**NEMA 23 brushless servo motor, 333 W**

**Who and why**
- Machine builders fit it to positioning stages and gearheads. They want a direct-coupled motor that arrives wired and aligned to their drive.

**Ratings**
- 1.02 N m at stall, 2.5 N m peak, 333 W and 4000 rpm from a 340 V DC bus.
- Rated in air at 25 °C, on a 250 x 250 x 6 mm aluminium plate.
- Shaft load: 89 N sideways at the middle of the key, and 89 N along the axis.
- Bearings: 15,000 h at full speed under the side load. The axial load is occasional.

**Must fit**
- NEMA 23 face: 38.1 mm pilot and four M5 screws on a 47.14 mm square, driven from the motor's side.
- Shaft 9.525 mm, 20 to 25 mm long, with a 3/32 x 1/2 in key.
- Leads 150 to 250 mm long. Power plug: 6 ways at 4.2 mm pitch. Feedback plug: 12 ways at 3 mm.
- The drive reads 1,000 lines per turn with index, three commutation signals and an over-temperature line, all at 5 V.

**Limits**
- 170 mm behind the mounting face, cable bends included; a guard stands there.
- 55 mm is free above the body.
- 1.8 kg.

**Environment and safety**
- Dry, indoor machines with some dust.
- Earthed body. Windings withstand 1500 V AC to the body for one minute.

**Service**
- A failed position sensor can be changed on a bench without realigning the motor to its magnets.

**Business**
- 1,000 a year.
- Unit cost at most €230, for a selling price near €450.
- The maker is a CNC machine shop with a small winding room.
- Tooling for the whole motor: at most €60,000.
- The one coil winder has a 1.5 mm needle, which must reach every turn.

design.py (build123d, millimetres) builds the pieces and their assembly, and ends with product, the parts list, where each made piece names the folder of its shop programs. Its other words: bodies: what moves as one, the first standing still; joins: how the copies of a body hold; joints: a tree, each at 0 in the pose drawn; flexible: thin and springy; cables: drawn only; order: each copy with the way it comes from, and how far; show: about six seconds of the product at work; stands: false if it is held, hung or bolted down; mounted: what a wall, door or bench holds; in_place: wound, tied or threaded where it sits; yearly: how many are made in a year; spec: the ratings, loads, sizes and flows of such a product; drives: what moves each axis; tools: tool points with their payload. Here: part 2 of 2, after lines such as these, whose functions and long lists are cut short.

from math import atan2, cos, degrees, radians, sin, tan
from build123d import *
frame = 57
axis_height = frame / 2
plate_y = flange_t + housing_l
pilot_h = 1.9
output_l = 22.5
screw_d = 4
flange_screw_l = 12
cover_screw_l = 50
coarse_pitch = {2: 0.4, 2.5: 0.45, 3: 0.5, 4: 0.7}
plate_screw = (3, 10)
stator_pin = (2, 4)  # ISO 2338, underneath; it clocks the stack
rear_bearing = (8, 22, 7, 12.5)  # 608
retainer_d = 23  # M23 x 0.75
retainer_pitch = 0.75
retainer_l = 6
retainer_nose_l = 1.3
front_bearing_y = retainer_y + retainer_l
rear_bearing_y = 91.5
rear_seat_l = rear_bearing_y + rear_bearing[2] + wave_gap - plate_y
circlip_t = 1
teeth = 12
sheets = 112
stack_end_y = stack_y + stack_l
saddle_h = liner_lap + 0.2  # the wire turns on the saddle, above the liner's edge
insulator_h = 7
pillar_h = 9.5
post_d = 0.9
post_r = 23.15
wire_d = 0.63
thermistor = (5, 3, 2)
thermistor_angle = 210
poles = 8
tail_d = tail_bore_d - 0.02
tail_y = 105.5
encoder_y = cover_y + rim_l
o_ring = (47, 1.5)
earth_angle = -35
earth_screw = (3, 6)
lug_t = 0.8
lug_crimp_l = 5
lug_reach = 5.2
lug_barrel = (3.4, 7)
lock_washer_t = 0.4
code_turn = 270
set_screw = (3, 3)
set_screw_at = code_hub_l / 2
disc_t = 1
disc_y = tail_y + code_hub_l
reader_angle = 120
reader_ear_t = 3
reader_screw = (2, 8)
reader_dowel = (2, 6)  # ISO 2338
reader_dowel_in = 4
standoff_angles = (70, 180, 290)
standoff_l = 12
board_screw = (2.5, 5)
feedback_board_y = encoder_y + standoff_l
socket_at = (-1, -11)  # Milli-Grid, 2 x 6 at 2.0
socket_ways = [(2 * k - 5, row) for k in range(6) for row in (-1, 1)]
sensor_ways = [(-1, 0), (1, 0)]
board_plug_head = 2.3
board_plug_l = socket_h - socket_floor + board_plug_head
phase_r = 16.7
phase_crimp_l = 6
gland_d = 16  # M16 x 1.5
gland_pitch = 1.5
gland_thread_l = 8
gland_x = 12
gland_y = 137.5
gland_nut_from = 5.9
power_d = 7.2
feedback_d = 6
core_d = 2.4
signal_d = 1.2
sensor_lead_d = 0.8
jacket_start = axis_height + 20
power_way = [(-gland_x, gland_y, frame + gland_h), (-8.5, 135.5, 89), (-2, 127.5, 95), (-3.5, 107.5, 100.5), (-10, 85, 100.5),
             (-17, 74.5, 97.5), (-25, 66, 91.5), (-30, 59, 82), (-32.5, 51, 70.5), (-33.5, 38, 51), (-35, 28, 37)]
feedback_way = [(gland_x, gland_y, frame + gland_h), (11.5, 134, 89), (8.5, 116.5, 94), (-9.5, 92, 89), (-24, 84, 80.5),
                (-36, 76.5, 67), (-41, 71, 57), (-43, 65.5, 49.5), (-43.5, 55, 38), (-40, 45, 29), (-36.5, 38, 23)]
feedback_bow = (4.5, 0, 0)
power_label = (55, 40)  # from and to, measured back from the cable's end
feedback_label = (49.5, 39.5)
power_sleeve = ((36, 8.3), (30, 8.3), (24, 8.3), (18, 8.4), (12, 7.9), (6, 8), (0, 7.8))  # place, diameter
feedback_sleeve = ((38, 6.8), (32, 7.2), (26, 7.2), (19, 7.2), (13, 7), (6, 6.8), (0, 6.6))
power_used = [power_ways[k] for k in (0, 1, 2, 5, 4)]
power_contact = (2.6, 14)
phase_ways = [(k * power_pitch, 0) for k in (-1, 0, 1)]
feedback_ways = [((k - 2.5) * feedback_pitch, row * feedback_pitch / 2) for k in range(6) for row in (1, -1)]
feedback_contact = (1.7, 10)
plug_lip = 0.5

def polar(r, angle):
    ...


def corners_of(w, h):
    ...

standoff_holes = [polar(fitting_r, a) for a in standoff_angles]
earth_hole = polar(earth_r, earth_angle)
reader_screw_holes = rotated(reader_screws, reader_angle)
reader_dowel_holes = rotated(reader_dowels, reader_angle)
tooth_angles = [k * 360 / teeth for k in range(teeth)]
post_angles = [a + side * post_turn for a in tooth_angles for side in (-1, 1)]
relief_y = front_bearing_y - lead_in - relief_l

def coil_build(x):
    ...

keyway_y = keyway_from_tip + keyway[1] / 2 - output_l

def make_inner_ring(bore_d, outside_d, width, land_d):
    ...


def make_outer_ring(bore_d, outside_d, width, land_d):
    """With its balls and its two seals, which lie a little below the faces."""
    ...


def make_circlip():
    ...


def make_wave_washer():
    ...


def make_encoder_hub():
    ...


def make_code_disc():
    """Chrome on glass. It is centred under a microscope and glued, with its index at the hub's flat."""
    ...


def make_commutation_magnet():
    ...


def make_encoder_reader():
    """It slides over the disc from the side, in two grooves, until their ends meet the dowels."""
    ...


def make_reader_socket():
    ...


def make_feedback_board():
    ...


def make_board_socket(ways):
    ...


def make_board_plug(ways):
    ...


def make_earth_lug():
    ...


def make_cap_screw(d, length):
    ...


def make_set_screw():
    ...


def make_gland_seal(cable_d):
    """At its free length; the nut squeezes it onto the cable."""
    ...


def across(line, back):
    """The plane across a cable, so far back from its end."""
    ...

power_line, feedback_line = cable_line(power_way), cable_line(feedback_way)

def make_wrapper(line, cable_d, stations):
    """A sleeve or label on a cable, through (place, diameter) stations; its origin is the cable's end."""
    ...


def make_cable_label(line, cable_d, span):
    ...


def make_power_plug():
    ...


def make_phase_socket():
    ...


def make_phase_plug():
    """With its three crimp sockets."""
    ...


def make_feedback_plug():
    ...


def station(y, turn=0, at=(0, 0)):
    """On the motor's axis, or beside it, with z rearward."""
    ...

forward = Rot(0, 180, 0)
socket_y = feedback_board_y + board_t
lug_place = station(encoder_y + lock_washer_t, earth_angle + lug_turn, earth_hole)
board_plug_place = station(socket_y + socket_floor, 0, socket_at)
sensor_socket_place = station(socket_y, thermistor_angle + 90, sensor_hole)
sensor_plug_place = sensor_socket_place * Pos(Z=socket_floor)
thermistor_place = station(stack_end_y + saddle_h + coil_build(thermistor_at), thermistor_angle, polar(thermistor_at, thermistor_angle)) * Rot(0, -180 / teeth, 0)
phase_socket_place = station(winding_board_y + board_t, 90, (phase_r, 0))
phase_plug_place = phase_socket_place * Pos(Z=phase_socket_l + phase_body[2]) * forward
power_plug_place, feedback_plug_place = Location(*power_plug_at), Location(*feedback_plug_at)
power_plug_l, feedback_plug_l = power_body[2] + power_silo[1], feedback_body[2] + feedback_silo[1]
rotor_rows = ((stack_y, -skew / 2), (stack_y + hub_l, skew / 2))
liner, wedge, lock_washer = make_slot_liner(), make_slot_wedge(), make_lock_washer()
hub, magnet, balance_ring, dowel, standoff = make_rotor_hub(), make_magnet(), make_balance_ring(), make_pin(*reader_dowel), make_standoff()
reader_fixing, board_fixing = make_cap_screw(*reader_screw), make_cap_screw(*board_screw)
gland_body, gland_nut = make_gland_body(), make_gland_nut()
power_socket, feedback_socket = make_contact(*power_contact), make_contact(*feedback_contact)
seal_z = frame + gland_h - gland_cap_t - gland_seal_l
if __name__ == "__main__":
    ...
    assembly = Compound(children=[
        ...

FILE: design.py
        station(front_bearing_y - circlip_t) * make_circlip(),  # Circlip-1
        station(rear_bearing_y) * make_inner_ring(*rear_bearing),  # Rear bearing inner ring-1
        station(rear_bearing_y) * make_outer_ring(*rear_bearing),  # Rear bearing outer ring-1
        station(plate_y + rear_seat_l) * forward * make_wave_washer(),  # Wave washer-1
        station(tail_y, code_turn) * make_encoder_hub(),  # Encoder hub-1
        station(tail_y + set_screw_at, code_turn) * Pos(tail_d / 2 + set_screw[1]) * Rot(0, 90, 0) * make_set_screw(),  # Hub set screw-1
        station(disc_y, code_turn) * make_code_disc(),  # Code disc-1
        station(disc_y + disc_t, code_turn) * make_commutation_magnet(),  # Commutation magnet-1
        *[station(encoder_y - reader_dowel_in, 0, p) * dowel for p in reader_dowel_holes],  # Reader dowel
        station(encoder_y, reader_angle) * make_encoder_reader(),  # Encoder reader-1
        *[station(encoder_y + reader_ear_t, 0, p) * reader_fixing for p in reader_screw_holes],  # Reader screw
        *[station(encoder_y, a, p) * standoff for a, p in zip(standoff_angles, standoff_holes)],  # Standoff
        station(feedback_board_y) * make_feedback_board(),  # Feedback board-1
        station(feedback_board_y, reader_angle) * make_reader_socket(),  # Reader socket-1
        *[station(socket_y, 0, p) * board_fixing for p in standoff_holes],  # Board screw
        station(socket_y, 0, socket_at) * make_board_socket(socket_ways),  # Board socket-1
        board_plug_place * make_board_plug(socket_ways),  # Board plug-1
        sensor_socket_place * make_board_socket(sensor_ways),  # Thermistor socket-1
        sensor_plug_place * make_board_plug(sensor_ways),  # Thermistor plug-1
        phase_socket_place * make_phase_socket(),  # Phase socket-1
        phase_plug_place * make_phase_plug(),  # Phase plug-1
        *[station(y, 0, earth_hole) * lock_washer for y in (encoder_y, encoder_y + lock_washer_t + lug_t)],  # Earth washer
        lug_place * make_earth_lug(),  # Earth lug-1
        station(encoder_y + 2 * lock_washer_t + lug_t, 0, earth_hole) * make_cap_screw(*earth_screw),  # Earth screw-1
        Location((-gland_x, gland_y, frame), (0, 0, 35)) * gland_body,  # Gland body-1
        Location((gland_x, gland_y, frame)) * gland_body,  # Gland body-2
        *[Location((x, gland_y, frame + gland_nut_from), (0, 0, 30)) * gland_nut for x in (-gland_x, gland_x)],  # Gland nut
        Location((-gland_x, gland_y, seal_z)) * make_gland_seal(power_d),  # Power gland seal-1
        Location((gland_x, gland_y, seal_z)) * make_gland_seal(feedback_d),  # Feedback gland seal-1
        Location(power_way[-1]) * make_cable_label(power_line, power_d, power_label),  # Power cable label-1
        Location(feedback_way[-1]) * make_cable_label(feedback_line, feedback_d, feedback_label),  # Feedback cable label-1
        Location(power_way[-1]) * make_wrapper(power_line, power_d, power_sleeve),  # Power cable sleeve-1
        Location(feedback_way[-1]) * make_wrapper(feedback_line, feedback_d, feedback_sleeve),  # Feedback cable sleeve-1
        power_plug_place * make_power_plug(),  # Power plug-1
        *[power_plug_place * Pos(x, y, power_plug_l - plug_lip) * power_socket for x, y in power_used],  # Power contact
        feedback_plug_place * make_feedback_plug(),  # Feedback plug-1
        *[feedback_plug_place * Pos(x, y, feedback_plug_l - plug_lip) * feedback_socket for x, y in feedback_ways],  # Feedback contact
    ])


# ---------------------------------------------------------------- wiring

def lead(d, finish, *points):
    """A cable through (point, direction) pairs."""
    return {"d": d, "finish": finish, "through": [["frame", [round(v, 2) for v in p], [round(v, 3) for v in Vector(way).normalized()]] for p, way in points]}


def spot(place, x=0, y=0, z=0):
    return (place * Pos(x, y, z)).position


rearward, upward = Vector(0, 1, 0), Vector(0, 0, 1)


def jacket(line, d):
    steps = round(line.length / 8)
    inside = Vector((line @ 0).X, gland_y, jacket_start)
    return lead(d, "black rubber", (inside, upward), *[(line @ (k / steps), line % (k / steps)) for k in range(steps + 1)])


def round_stator(r, angle, height):
    return spot(station(stack_end_y + height, angle), r)


def outward(angle):
    return round_stator(1, angle, 0) - round_stator(0, angle, 0)


wrap_h = (insulator_h + pillar_h) / 2
coil_end_r = 20


def coil_end(angle):
    """From the end turn over the insulator's wall to a post."""
    start = round_stator(coil_end_r, angle, saddle_h + coil_build(coil_end_r) - wire_d / 2)
    return lead(wire_d, "copper", (start, rearward), (round_stator(post_r - post_d / 2, angle, wrap_h), outward(angle)))


def plugged(points, first, terminal, depth, step=4):
    """A smooth run through points, which leaves them along first and ends forward in a terminal, so deep."""
    run = Edge.make_spline([*points, terminal], [first.normalized(), -rearward], scale=False)
    steps = round(run.length / step)
    return [(run @ (k / steps), run % (k / steps)) for k in range(steps + 1)] + [(terminal - rearward * depth, -rearward)]


def inside(x, z, y):
    """A point in the cover, seen from the rear."""
    return spot(station(y), x, z)


# Service loops. Each bundle makes one turn in the cover, so that the wired cover can lie beside the motor while its plugs go in.
power_loop_r = 19.5
power_loop = ((-25, 141), (-60, 141.5), (-95, 141.5), (-130, 140.5), (-165, 137.5), (-200, 131.5), (-235, 126.5), (-270, 125), (-300, 124.5),
              (-315, 124), (-330, 124), (-345, 123.5), (-360, 123.5))  # angle and y
power_peel = 45  # degrees before its terminal at which a core leaves the loop
signal_loop = ((-12.5, 7, 139), (-10.5, -4.5, 141), (-3, -11, 141), (6, -9, 138.5), (11.5, -1.5, 135.5), (10.5, 7.5, 134), (3.5, 11.5, 133.5),
               (-2.5, 7, 133.5), (-3, 0, 133.5))  # x, z and y
sensor_way = ((12.9, 9.5), (13.2, 12), (14.4, 15.5), (16.5, 23), (19, 31), (22, 38), (23, 44), (23, 51), (19.8, 55))  # radius, and height over the stack


def power_core(offset, terminal, angle, depth):
    dr, dy = offset
    loop = [inside(*polar(power_loop_r + dr, a), y + dy) for a, y in power_loop if a >= angle - 360 + power_peel]
    return plugged([inside(gland_x + dr, jacket_start - axis_height, gland_y + dy), *loop], -upward, terminal, depth)


def signal_core(offset, way):
    side, dy = offset
    middle = [inside(-gland_x, jacket_start - axis_height, gland_y), *[inside(*p) for p in signal_loop]]
    line = Edge.make_spline(middle, [-upward, -upward], scale=False)
    loop = [line @ (k / 12) + (line % (k / 12)).cross(-rearward).normalized() * side + rearward * dy for k in range(13)]
    return plugged(loop, -upward, spot(board_plug_place, *way, board_plug_l), board_plug_head - 0.3)


def sensor_lead(way):
    """From the thermistor through the winding board's bore and the rear plate, and round the feedback board's rim."""
    beside = outward(thermistor_angle + 90) * way[0] / 2
    start = spot(thermistor_place, -thermistor[0] / 2, 0, thermistor[2] / 2)
    points = [start + beside, *[round_stator(r, thermistor_angle, height) + beside for r, height in sensor_way]]
    return plugged(points, start - spot(thermistor_place, 0, 0, thermistor[2] / 2), spot(sensor_plug_place, *way, board_plug_l), board_plug_head - 0.3, 3)


def out_of_jacket(line, offset, plug, way, depth, bow=None):
    """From the end of a jacket, in a bow, into a plug's cavity."""
    end, entry = across(line, 0), spot(plug, *way)
    inward = spot(plug, *way, 1) - entry
    start = end.from_local_coords(offset)
    return [(start, end.z_dir), *([((start + entry) / 2 + Vector(bow), entry - start)] if bow else []), (entry, inward), (entry + inward * depth, inward)]


core_colours = ("white plastic", "#8c1428 plastic", "black plastic", "#1f8a4c plastic")
core_pitch = 2.5
cores_inside = [corners_of(core_pitch, core_pitch)[k] for k in (1, 3, 2, 0)]
core_ends = [*[(spot(phase_plug_place, -x, y), degrees(atan2(x, phase_r)), phase_crimp_l + 3) for x, y in phase_ways],
             (spot(lug_place, lug_reach, 0, lug_barrel[1]), earth_angle - 15, lug_crimp_l)]
cores_outside = corners_of(core_pitch, core_pitch)[::-1]
signal_colours = ("#8a5a3c plastic", "black plastic", "#d8b820 plastic", "#1f8a4c plastic", "#b8b0a4 plastic", "#d8b820 plastic",
                  "#1e62b4 plastic", "#b8b0a4 plastic", "#5a3c8c plastic", "#1e3c78 plastic", "white plastic", "#e0621e plastic")
signal_pitch = 1.25
signal_lay = [(signal_pitch * (k // 3 - 1.5), signal_pitch * (k % 3 - 1)) for k in range(12)]
signals_inside = [signal_lay[k] for k in (4, 1, 2, 0, 5, 3, 8, 6, 11, 9, 7, 10)]
signals_outside = [signal_lay[k] for k in (10, 11, 9, 8, 7, 5, 6, 4, 3, 2, 0, 1)]
power_depth = power_plug_l - plug_lip - power_contact[1]
feedback_depth = feedback_plug_l - plug_lip - feedback_contact[1]

# Rails. Both come from the drive in its cabinet, which limits the current and takes the torque off at a stop.
#   Phases U, V, W: 340 V DC bus, 4.7 A rms at stall, 12 A for a second at peak. Power plug, white, red and black cores of 1 mm2,
#     latched phase plug, its header on the winding board, whose tracks and posts put four coils in series and join the star.
#     The drive has the fuses, and its I2t limit guards against short overloads.
#   Earth: power plug, green core, lug between two toothed washers on the rear plate. The screen has the plug's fifth contact.
#     Spigots, threads and counterbores are masked in anodising, so that the earth reaches housing, flange and cover.
#   5 V, 0.18 A: feedback plug, two cores, board plug, feedback board; it feeds the reader, the line driver and three Hall latches.
#   Back to the drive's feedback input in the same cable: A, B and index as RS-422 pairs, and three Hall lines. The screen shares the ground's contact.
#   Over-temperature: the twelfth core, a PTC on the feedback board (95 C) and the thermistor on the winding (140 C), in series to ground.
#     The drive's thermistor input takes the torque off when either trips. The rating holds at 25 C on an aluminium plate of 250 x 250 x 6.
cables = [
    jacket(power_line, power_d),
    jacket(feedback_line, feedback_d),
    *[coil_end(a) for a in post_angles],
    *[lead(sensor_lead_d, "blue plastic", *sensor_lead(way)) for way in sensor_ways],
    *[lead(core_d, colour, *power_core(offset, *end)) for colour, offset, end in zip(core_colours, cores_inside, core_ends)],
    *[lead(core_d, colour, *out_of_jacket(power_line, offset, power_plug_place, way, power_depth))
      for colour, offset, way in zip(core_colours, cores_outside, power_used)],
    lead(signal_d, "black plastic", *out_of_jacket(power_line, (0, 0), power_plug_place, power_used[4], power_depth)),
    *[lead(signal_d, colour, *signal_core(lay, way)) for colour, way, lay in zip(signal_colours, socket_ways, signals_inside)],
    *[lead(signal_d, colour, *out_of_jacket(feedback_line, offset, feedback_plug_place, way, feedback_depth, feedback_bow))
      for colour, offset, way in zip(signal_colours, signals_outside, feedback_ways)],
]


# ---------------------------------------------------------------- product

def copies(name, count, first=1):
    return [f"{name}-{k}" for k in range(first, first + count)]


def put(names, way, travel):
    return {"put": [names] if isinstance(names, str) else names, "from": [round(v, 4) for v in way], "travel": travel}


front, rear, top, bottom = (0, -1, 0), (0, 1, 0), (0, 0, 1), (0, 0, -1)
gland = "cable gland M16 x 1.5, polyamide, for 5 to 10 mm"
power_connector = "Mini-Fit Jr receptacle, 6 ways, with Plus HCS crimp sockets, 600 V 13 A"
feedback_connector = "Micro-Fit 3.0 receptacle, 12 ways, with crimp sockets"

product = {
    "name": "NEMA 23 brushless servo motor, 333 W",
    "yearly": 1000,  # of this frame and length
    "pieces": {  # the retainer, the standoffs and all screws but the earth screw go in with threadlocker
        "Front flange": {"folder": "front_flange", "material": "aluminium 6061-T6", "finish": "aluminium",
                         "threads": [{"male": False, "d": retainer_d, "pitch": retainer_pitch, "from": [0, 0, -pilot_h], "to": [0, 0, relief_y]}]},
        "Bearing retainer": {"folder": "bearing_retainer", "material": "aluminium 6061-T6", "finish": "aluminium",
                             "threads": [{"male": True, "d": retainer_d, "pitch": retainer_pitch, "from": [0, 0, 0], "to": [0, 0, retainer_l - retainer_nose_l]}]},
        "Housing": {"folder": "housing", "material": "aluminium 6063-T6", "finish": "#2a2a2c anodised aluminium"},
        "Rear plate": {"folder": "rear_plate", "material": "aluminium 6061-T6", "finish": "aluminium"},
        "Encoder cover": {"folder": "encoder_cover", "material": "aluminium 6061-T6", "finish": "aluminium"},
        "Lamination": {"folder": "lamination", "material": "electrical steel M400-50A", "finish": "steel"},  # bought annealed, with insulating bonding varnish on both faces
        "End insulator": {"folder": "end_insulator", "material": "PBT-GF30 V0", "finish": "black plastic"},
        "Winding board": {"folder": "winding_board", "material": "FR4", "finish": "green plastic"},
        "Shaft": {"folder": "shaft", "material": "stainless steel 420", "finish": "stainless steel"},
        "Rotor hub": {"folder": "rotor_hub", "material": "free-cutting steel 11SMnPb30", "finish": "steel"},
        "Balance ring": {"folder": "balance_ring", "material": "brass C360", "finish": "brass"},
        "Encoder hub": {"folder": "encoder_hub", "material": "aluminium 6061-T6", "finish": "aluminium"},
        "Feedback board": {"folder": "feedback_board", "material": "FR4", "finish": "green plastic"},
        "Rating label": {"bought": "self-adhesive polyester label 13 x 45", "material": "PET", "finish": "light grey plastic", "grams": 0.1},
        "Flange screw": {"bought": f"ISO4762 M{screw_d}x{flange_screw_l}", "finish": "zinc steel"},  # tightened to 2 N m
        "Plate screw": {"bought": "ISO4762 M{}x{}".format(*plate_screw), "finish": "zinc steel"},  # tightened to 0.9 N m
        "Cover screw": {"bought": f"ISO4762 M{screw_d}x{cover_screw_l}", "finish": "zinc steel"},
        "Cover seal": {"bought": "ORING {}x{}".format(*o_ring), "material": "rubber NBR", "finish": "black rubber"},  # fitted with silicone grease
        "Stator pin": {"bought": "ISO2338 {}x{}".format(*stator_pin)},
        "Slot liner": {"bought": "aramid paper slot liner 0.25 mm, class H", "material": "card", "finish": "#e8dcc0 plastic", "grams": 0.45},
        "Slot wedge": {"bought": "aramid paper slot wedge 0.25 mm, class H", "material": "card", "finish": "#e8dcc0 plastic", "grams": 0.2},
        "Bore liner": {"bought": "self-adhesive aramid paper tape 12.5 x 0.25, class H", "material": "card", "finish": "#e8dcc0 plastic", "grams": 0.5},
        "Thermistor": {"bought": "PTC thermistor DIN 44081, 140 C, in a polyester and aramid sleeve for reinforced insulation", "material": "PET", "finish": "white plastic", "grams": 0.3},
        "Coil": {"bought": "enamelled copper winding wire 0.63 mm, class H, 24 turns", "material": "copper", "finish": "copper", "grams": 9.5},
        "Terminal post": {"bought": "tinned brass terminal pin 0.9 x 8", "material": "brass C260", "finish": "tin", "grams": 0.05},
        "Magnet": {"bought": "NdFeB N42SH bread-loaf magnet 7 x 3 x 27.8, nickel plated", "material": "NdFeB", "finish": "nickel", "grams": 4.2},
        "Magnet wrap": {"bought": "glass banding tape 0.2 mm with epoxy", "material": "fabric", "finish": "#d8cfa0 plastic", "grams": 1.6},  # glass in cured epoxy
        "Shaft key": {"bought": "square key 3/32 x 1/2 in, round ends, ASME B17.1", "material": "steel C45", "finish": "steel", "grams": 0.5},
        "Front bearing inner ring": {"bought": "BEARING 6900"},
        "Front bearing outer ring": {"bought": "BEARING 6900"},
        "Rear bearing inner ring": {"bought": "BEARING 608"},
        "Rear bearing outer ring": {"bought": "BEARING 608"},

        "Circlip": {"bought": "external circlip DIN 471 10 x 1, for a shaft", "material": "spring steel", "finish": "blackened steel", "grams": 0.4, "flexible": True},
        "Wave washer": {"bought": "wave washer 21.5 x 17 x 0.25, 2.2 high when free, 30 N at 1.5", "material": "spring steel", "finish": "steel", "grams": 0.3, "flexible": True},
        "Hub set screw": {"bought": "ISO4026 M{}x{}".format(*set_screw), "finish": "blackened steel"},
        "Code disc": {"bought": "chrome-on-glass code disc 25.4 x 8 x 1, 1000 lines with index", "material": "glass", "finish": "clear", "grams": 1.1},
        "Commutation magnet": {"bought": "bonded NdFeB ring magnet 15 x 8 x 3 with a flat in its bore, 8 poles on its face", "material": "NdFeB", "finish": "dark grey plastic", "grams": 2.3},
        "Encoder reader": {"bought": "optical encoder module, 3 channels, 1000 lines, 5 V 0.3 W, to 115 C", "material": "PBT-GF30", "finish": "black plastic", "grams": 3},
        "Reader dowel": {"bought": "ISO2338 {}x{}".format(*reader_dowel)},
        "Reader screw": {"bought": "ISO4762 M{}x{}".format(*reader_screw), "finish": "zinc steel"},
        "Standoff": {"bought": "hexagon standoff M2.5 x 12, male and female", "material": "brass C360", "finish": "brass", "grams": 2.2,
                     "threads": [{"male": True, "d": board_screw[0], "pitch": coarse_pitch[board_screw[0]], "from": [0, 0, 0], "to": [0, 0, -board_screw[1]]},
                                 {"male": False, "d": board_screw[0], "pitch": coarse_pitch[board_screw[0]], "from": [0, 0, standoff_l], "to": [0, 0, standoff_l - board_screw[1] - 1]}]},
        "Board screw": {"bought": "ISO4762 M{}x{}".format(*board_screw), "finish": "zinc steel"},
        "Reader socket": {"bought": "socket strip, 5 ways at 2.0, 2.8 high", "material": "PBT-GF30", "finish": "black plastic", "grams": 0.2},
        "Board socket": {"bought": "Milli-Grid shrouded header, 2 x 6 at 2.0, to 125 C", "material": "PA6-GF30", "finish": "black plastic", "grams": 0.7},
        "Board plug": {"bought": "Milli-Grid plug, 2 x 6 at 2.0, with crimp contacts, to 125 C", "material": "PBT-GF30", "finish": "black plastic", "grams": 0.6},
        "Thermistor socket": {"bought": "shrouded header, 2 ways at 2.0, to 125 C", "material": "PA6-GF30", "finish": "black plastic", "grams": 0.2},
        "Thermistor plug": {"bought": "keyed plug, 2 ways at 2.0, with crimp contacts, to 125 C", "material": "PBT-GF30", "finish": "black plastic", "grams": 0.1},
        "Phase socket": {"bought": "Mini-Fit Sigma upright header, 3 ways at 4.2, 600 V 13 A, to 125 C", "material": "PA6-GF30 V0", "finish": "white plastic", "grams": 1.4},
        "Phase plug": {"bought": "Mini-Fit Sigma latching plug, 3 ways at 4.2, with crimp sockets, 600 V 13 A, to 125 C", "material": "PA6 V0", "finish": "white plastic", "grams": 1.4},
        "Earth washer": {"bought": "toothed lock washer DIN 6797 A 3.2", "material": "spring steel", "finish": "zinc steel", "grams": 0.05},
        "Earth lug": {"bought": "ring terminal M3, bent, for 1 mm2", "material": "copper", "finish": "tin", "grams": 0.5},
        "Earth screw": {"bought": "ISO4762 M{}x{}".format(*earth_screw), "finish": "zinc steel"},
        "Gland body": {"bought": gland, "material": "PA6", "finish": "black plastic", "grams": 3.8,
                       "threads": [{"male": True, "d": gland_d, "pitch": gland_pitch, "from": [0, 0, 0], "to": [0, 0, -gland_thread_l]}]},
        "Gland nut": {"bought": gland, "material": "PA6", "finish": "black plastic", "grams": 2.4},
        "Power gland seal": {"bought": gland, "material": "rubber NBR", "finish": "black rubber", "grams": 0.7},
        "Feedback gland seal": {"bought": gland, "material": "rubber NBR", "finish": "black rubber", "grams": 0.8},
        "Power cable label": {"bought": "wrap-round cable label 15 wide", "material": "PVC", "finish": "#c4c6cc plastic", "grams": 0.1},
        "Feedback cable label": {"bought": "wrap-round cable label 10 wide", "material": "PVC", "finish": "#b4b2ae plastic", "grams": 0.1},
        "Power cable sleeve": {"bought": "heat-shrink sleeve 12.7, 36 long", "material": "LDPE", "finish": "black plastic", "grams": 0.6},  # cross-linked polyolefin
        "Feedback cable sleeve": {"bought": "heat-shrink sleeve 9.5, 38 long", "material": "LDPE", "finish": "black plastic", "grams": 0.4},  # cross-linked polyolefin
        "Power plug": {"bought": power_connector, "material": "PA6", "finish": "#e8e2e0 plastic", "grams": 1.5},
        "Power contact": {"bought": power_connector, "material": "copper", "finish": "tin", "grams": 0.2},  # a high-conductivity copper alloy
        "Feedback plug": {"bought": feedback_connector, "material": "PA6", "finish": "black plastic", "grams": 1},
        "Feedback contact": {"bought": feedback_connector, "material": "phosphor bronze", "finish": "tin", "grams": 0.1},
    },
    "bodies": {
        "frame": ["Housing-1"],
        "rotor": ["Shaft-1", "Shaft key-1", *copies("Rotor hub", 2), *copies("Magnet", 2 * poles), *copies("Balance ring", 2), "Magnet wrap-1", "Front bearing inner ring-1",
                  "Rear bearing inner ring-1", "Circlip-1", "Encoder hub-1", "Hub set screw-1", "Code disc-1", "Commutation magnet-1"],
    },
    "joins": [
        *[[f"Lamination-{k}", f"Lamination-{k + 1}", "glue"] for k in range(1, sheets)],
        *[[f"Lamination-{k}", "Housing-1", "press"] for k in (1, sheets // 2, sheets)],
        ["Stator pin-1", "Housing-1", "press"], ["Bore liner-1", "Housing-1", "glue"],
        ["Thermistor-1", f"Coil-{tooth_angles.index(thermistor_angle) + 1}", "glue"],
        ["End insulator-1", "Lamination-1", "glue"], ["End insulator-2", f"Lamination-{sheets}", "glue"],
        *[[f"{name}-{k}", f"Slot liner-{k}", "glue"] for name in ("Coil", "Slot wedge") for k in range(1, teeth + 1)],  # varnish, through the whole winding
        *[[c, "End insulator-2", "glue"] for c in copies("Coil", teeth)],  # wound tight over both insulators, and varnished
        *[[c, "End insulator-2", "glue"] for c in copies("Terminal post", 2 * teeth)],
        *[[c, "Winding board-1", "solder"] for c in copies("Terminal post", 2 * teeth)],
        *[[c, "Shaft-1", "press"] for c in copies("Rotor hub", 2)],  # pressed on hot, in a jig that sets the skew by their flats
        *[[c, "Shaft-1", "press"] for c in copies("Balance ring", 2) + ["Front bearing inner ring-1", "Rear bearing inner ring-1"]],
        *[[f"Balance ring-{k}", f"Rotor hub-{k}", "glue"] for k in (1, 2)],  # warm brass loses its grip on the shaft
        *[[f"Magnet-{k + 1}", f"Rotor hub-{k // poles + 1}", "glue"] for k in range(2 * poles)],
        *[["Magnet wrap-1", f"Magnet-{k}", "glue"] for k in (1, poles + 1)],  # it is cured onto all sixteen
        ["Circlip-1", "Shaft-1", "snap"], ["Shaft key-1", "Shaft-1", "press"],
        ["Code disc-1", "Encoder hub-1", "glue"], ["Commutation magnet-1", "Encoder hub-1", "glue"],
        *[[c, "Feedback board-1", "solder"] for c in ("Reader socket-1", "Board socket-1", "Thermistor socket-1")],
        ["Phase socket-1", "Winding board-1", "solder"], ["Phase plug-1", "Phase socket-1", "snap"],
        ["Board plug-1", "Board socket-1", "press"], ["Thermistor plug-1", "Thermistor socket-1", "press"],  # plugged by hand, and held by their contacts' grip
        *[[c, "Rear plate-1", "press"] for c in copies("Reader dowel", 2)],
        ["Rating label-1", "Housing-1", "glue"],
    ],
    "joints": [{"name": "shaft", "type": "hinge", "on": "frame", "moves": "rotor", "at": [0, front_bearing_y, axis_height], "axis": [0, -1, 0]}],
    "drives": [{"joint": "shaft", "by": ["Coil-1", "Magnet-1"], "rated": 1.02, "peak": 2.5, "speed": 24000, "brake": False}],
    "tools": [{"on": "Shaft-1", "at": [0, keyway_y, axis_height], "payload_kg": 9}],  # the 89 N that the shaft may bear sideways
    "cables": cables,
    "order": [
        {"group": "winding board", "steps": [{"put": ["Winding board-1"]}, put("Phase socket-1", rear, 10)]},
        {"group": "stator", "steps": [
            {"put": ["Lamination-1"]},
            *[put(c, rear, 5) for c in copies("Lamination", sheets - 1, 2)],
            put(copies("Slot liner", teeth), rear, 70),
            put("End insulator-1", front, 10),
            put("End insulator-2", rear, 10),
            put(copies("Terminal post", 2 * teeth), rear, 10),
            {"put": copies("Coil", teeth), "in_place": "wound"},
            put(copies("Slot wedge", teeth), rear, 75),
            put("Thermistor-1", rear, 10),
            put("@winding board", rear, 10)]},
        {"group": "front end", "steps": [{"put": ["Front flange-1"]}, put(["Front bearing inner ring-1", "Front bearing outer ring-1"], front, 15)]},
        {"group": "rotor", "steps": [
            {"put": ["Shaft-1"]},
            *[put(c, rear, 100) for c in ("Balance ring-1", "Rotor hub-1", "Rotor hub-2", "Balance ring-2")],
            *[put(f"Magnet-{row * poles + k + 1}", outward(turn + k * 360 / poles), 10) for row, (y, turn) in enumerate(rotor_rows) for k in range(poles)],
            {"put": ["Magnet wrap-1"], "in_place": "wound"},
            put("@front end", front, 40),  # pressed on by its inner ring, with the shaft standing on the rear bearing's shoulder
            put("Circlip-1", front, 30),
            put("Bearing retainer-1", front, 30),
            put(["Rear bearing inner ring-1", "Rear bearing outer ring-1"], rear, 30)]},
        {"group": "rear end", "steps": [
            {"put": ["Rear plate-1"]},
            put(copies("Reader dowel", 2), rear, 10),
            put("Wave washer-1", front, 15)]},  # it sticks in the seat's grease
        {"group": "code wheel", "steps": [
            {"put": ["Encoder hub-1"]},
            put("Code disc-1", rear, 10),
            put("Commutation magnet-1", rear, 10),
            put("Hub set screw-1", outward(code_turn), 10)]},
        {"group": "feedback board", "steps": [
            {"put": ["Feedback board-1"]},
            put(["Board socket-1", "Thermistor socket-1"], rear, 10),
            put("Reader socket-1", front, 10)]},
        {"group": "cover", "steps": [  # both cables are threaded, crimped and tested with it, on the bench
            {"put": ["Encoder cover-1"]},
            put(["Gland body-1", "Power gland seal-1", "Gland nut-1"], top, 15),
            put(["Gland body-2", "Feedback gland seal-1", "Gland nut-2"], top, 15),
            put(["Power cable label-1", "Power cable sleeve-1"], (-1, 0, 0), 30),  # both sleeves are slid over their cable's end and shrunk
            put("Feedback cable sleeve-1", (-1, 0, 0), 30),
            put("Feedback cable label-1", (-1, 0, 1), 30),
            put(["Feedback plug-1", *copies("Feedback contact", 12)], front, 30),
            put(["Power plug-1", *copies("Power contact", 5)], front, 30)]},
        {"put": ["Housing-1"]},
        put("Stator pin-1", bottom, 10),
        put("@stator", rear, 90),  # into the housing at 180 C, with its notch on the pin, down to the shoulder
        put("Bore liner-1", rear, 25),
        put("@rear end", rear, 20),  # over the phase socket, with the thermistor's plug led through its hole
        put(copies("Plate screw", 4), rear, 20),
        put("@rotor", front, 120),  # between centres: the rear one reaches through the rear plate, and holds the magnets off the bore all the way
        put(copies("Flange screw", 4), front, 20),
        put("@code wheel", rear, 20),
        put("Encoder reader-1", outward(reader_angle), 15),
        put(copies("Reader screw", 2), rear, 20),
        put(copies("Standoff", 3), rear, 20),
        put("@feedback board", rear, 10),
        put(copies("Board screw", 3), rear, 10),
        put("Thermistor plug-1", rear, 10),
        put("Cover seal-1", rear, 30),
        put("Earth washer-1", rear, 15),
        put("Earth lug-1", rear, 15),  # the wired cover now lies beside the motor
        put("Earth washer-2", rear, 15),
        put("Earth screw-1", rear, 15),
        put("Phase plug-1", rear, 25),
        put("Board plug-1", rear, 10),  # the code wheel is now phased through both cables, and its set screw tightened from below
        put("@cover", rear, 35),
        put(copies("Cover screw", 4), rear, 55),
        put("Shaft key-1", bottom, 10),  # pressed in with the shaft's end backed by a V-block, so that the bearings take no load
        put("Rating label-1", (1, 0, 0), 10),
    ],
    "show": [{"move": {"shaft": 90}, "seconds": 0.8}, {"move": {"shaft": 180}, "seconds": 0.8}, {"move": {"shaft": -90}, "seconds": 1},
             {"move": {"shaft": 1440}, "seconds": 2.6, "steady": True}, {"move": {"shaft": 1080}, "seconds": 1}],
    "stands": False,
    "mounted": ["Front flange-1"],
    "spec": {
        "grams": 1500,
        "volts": 340, "watts": 333,
        "mates": [["Front flange-1", "NEMA 23"]],
        "loads": [{"joint": "shaft", "newton_metres": 2.5},
                  {"on": "Shaft-1", "newtons": 89, "way": [0, 0, -1], "at": [0, keyway_y, axis_height]},
                  {"on": "Shaft-1", "newtons": 89, "way": [0, 1, 0], "at": [0, -output_l, axis_height]}],
    },
}
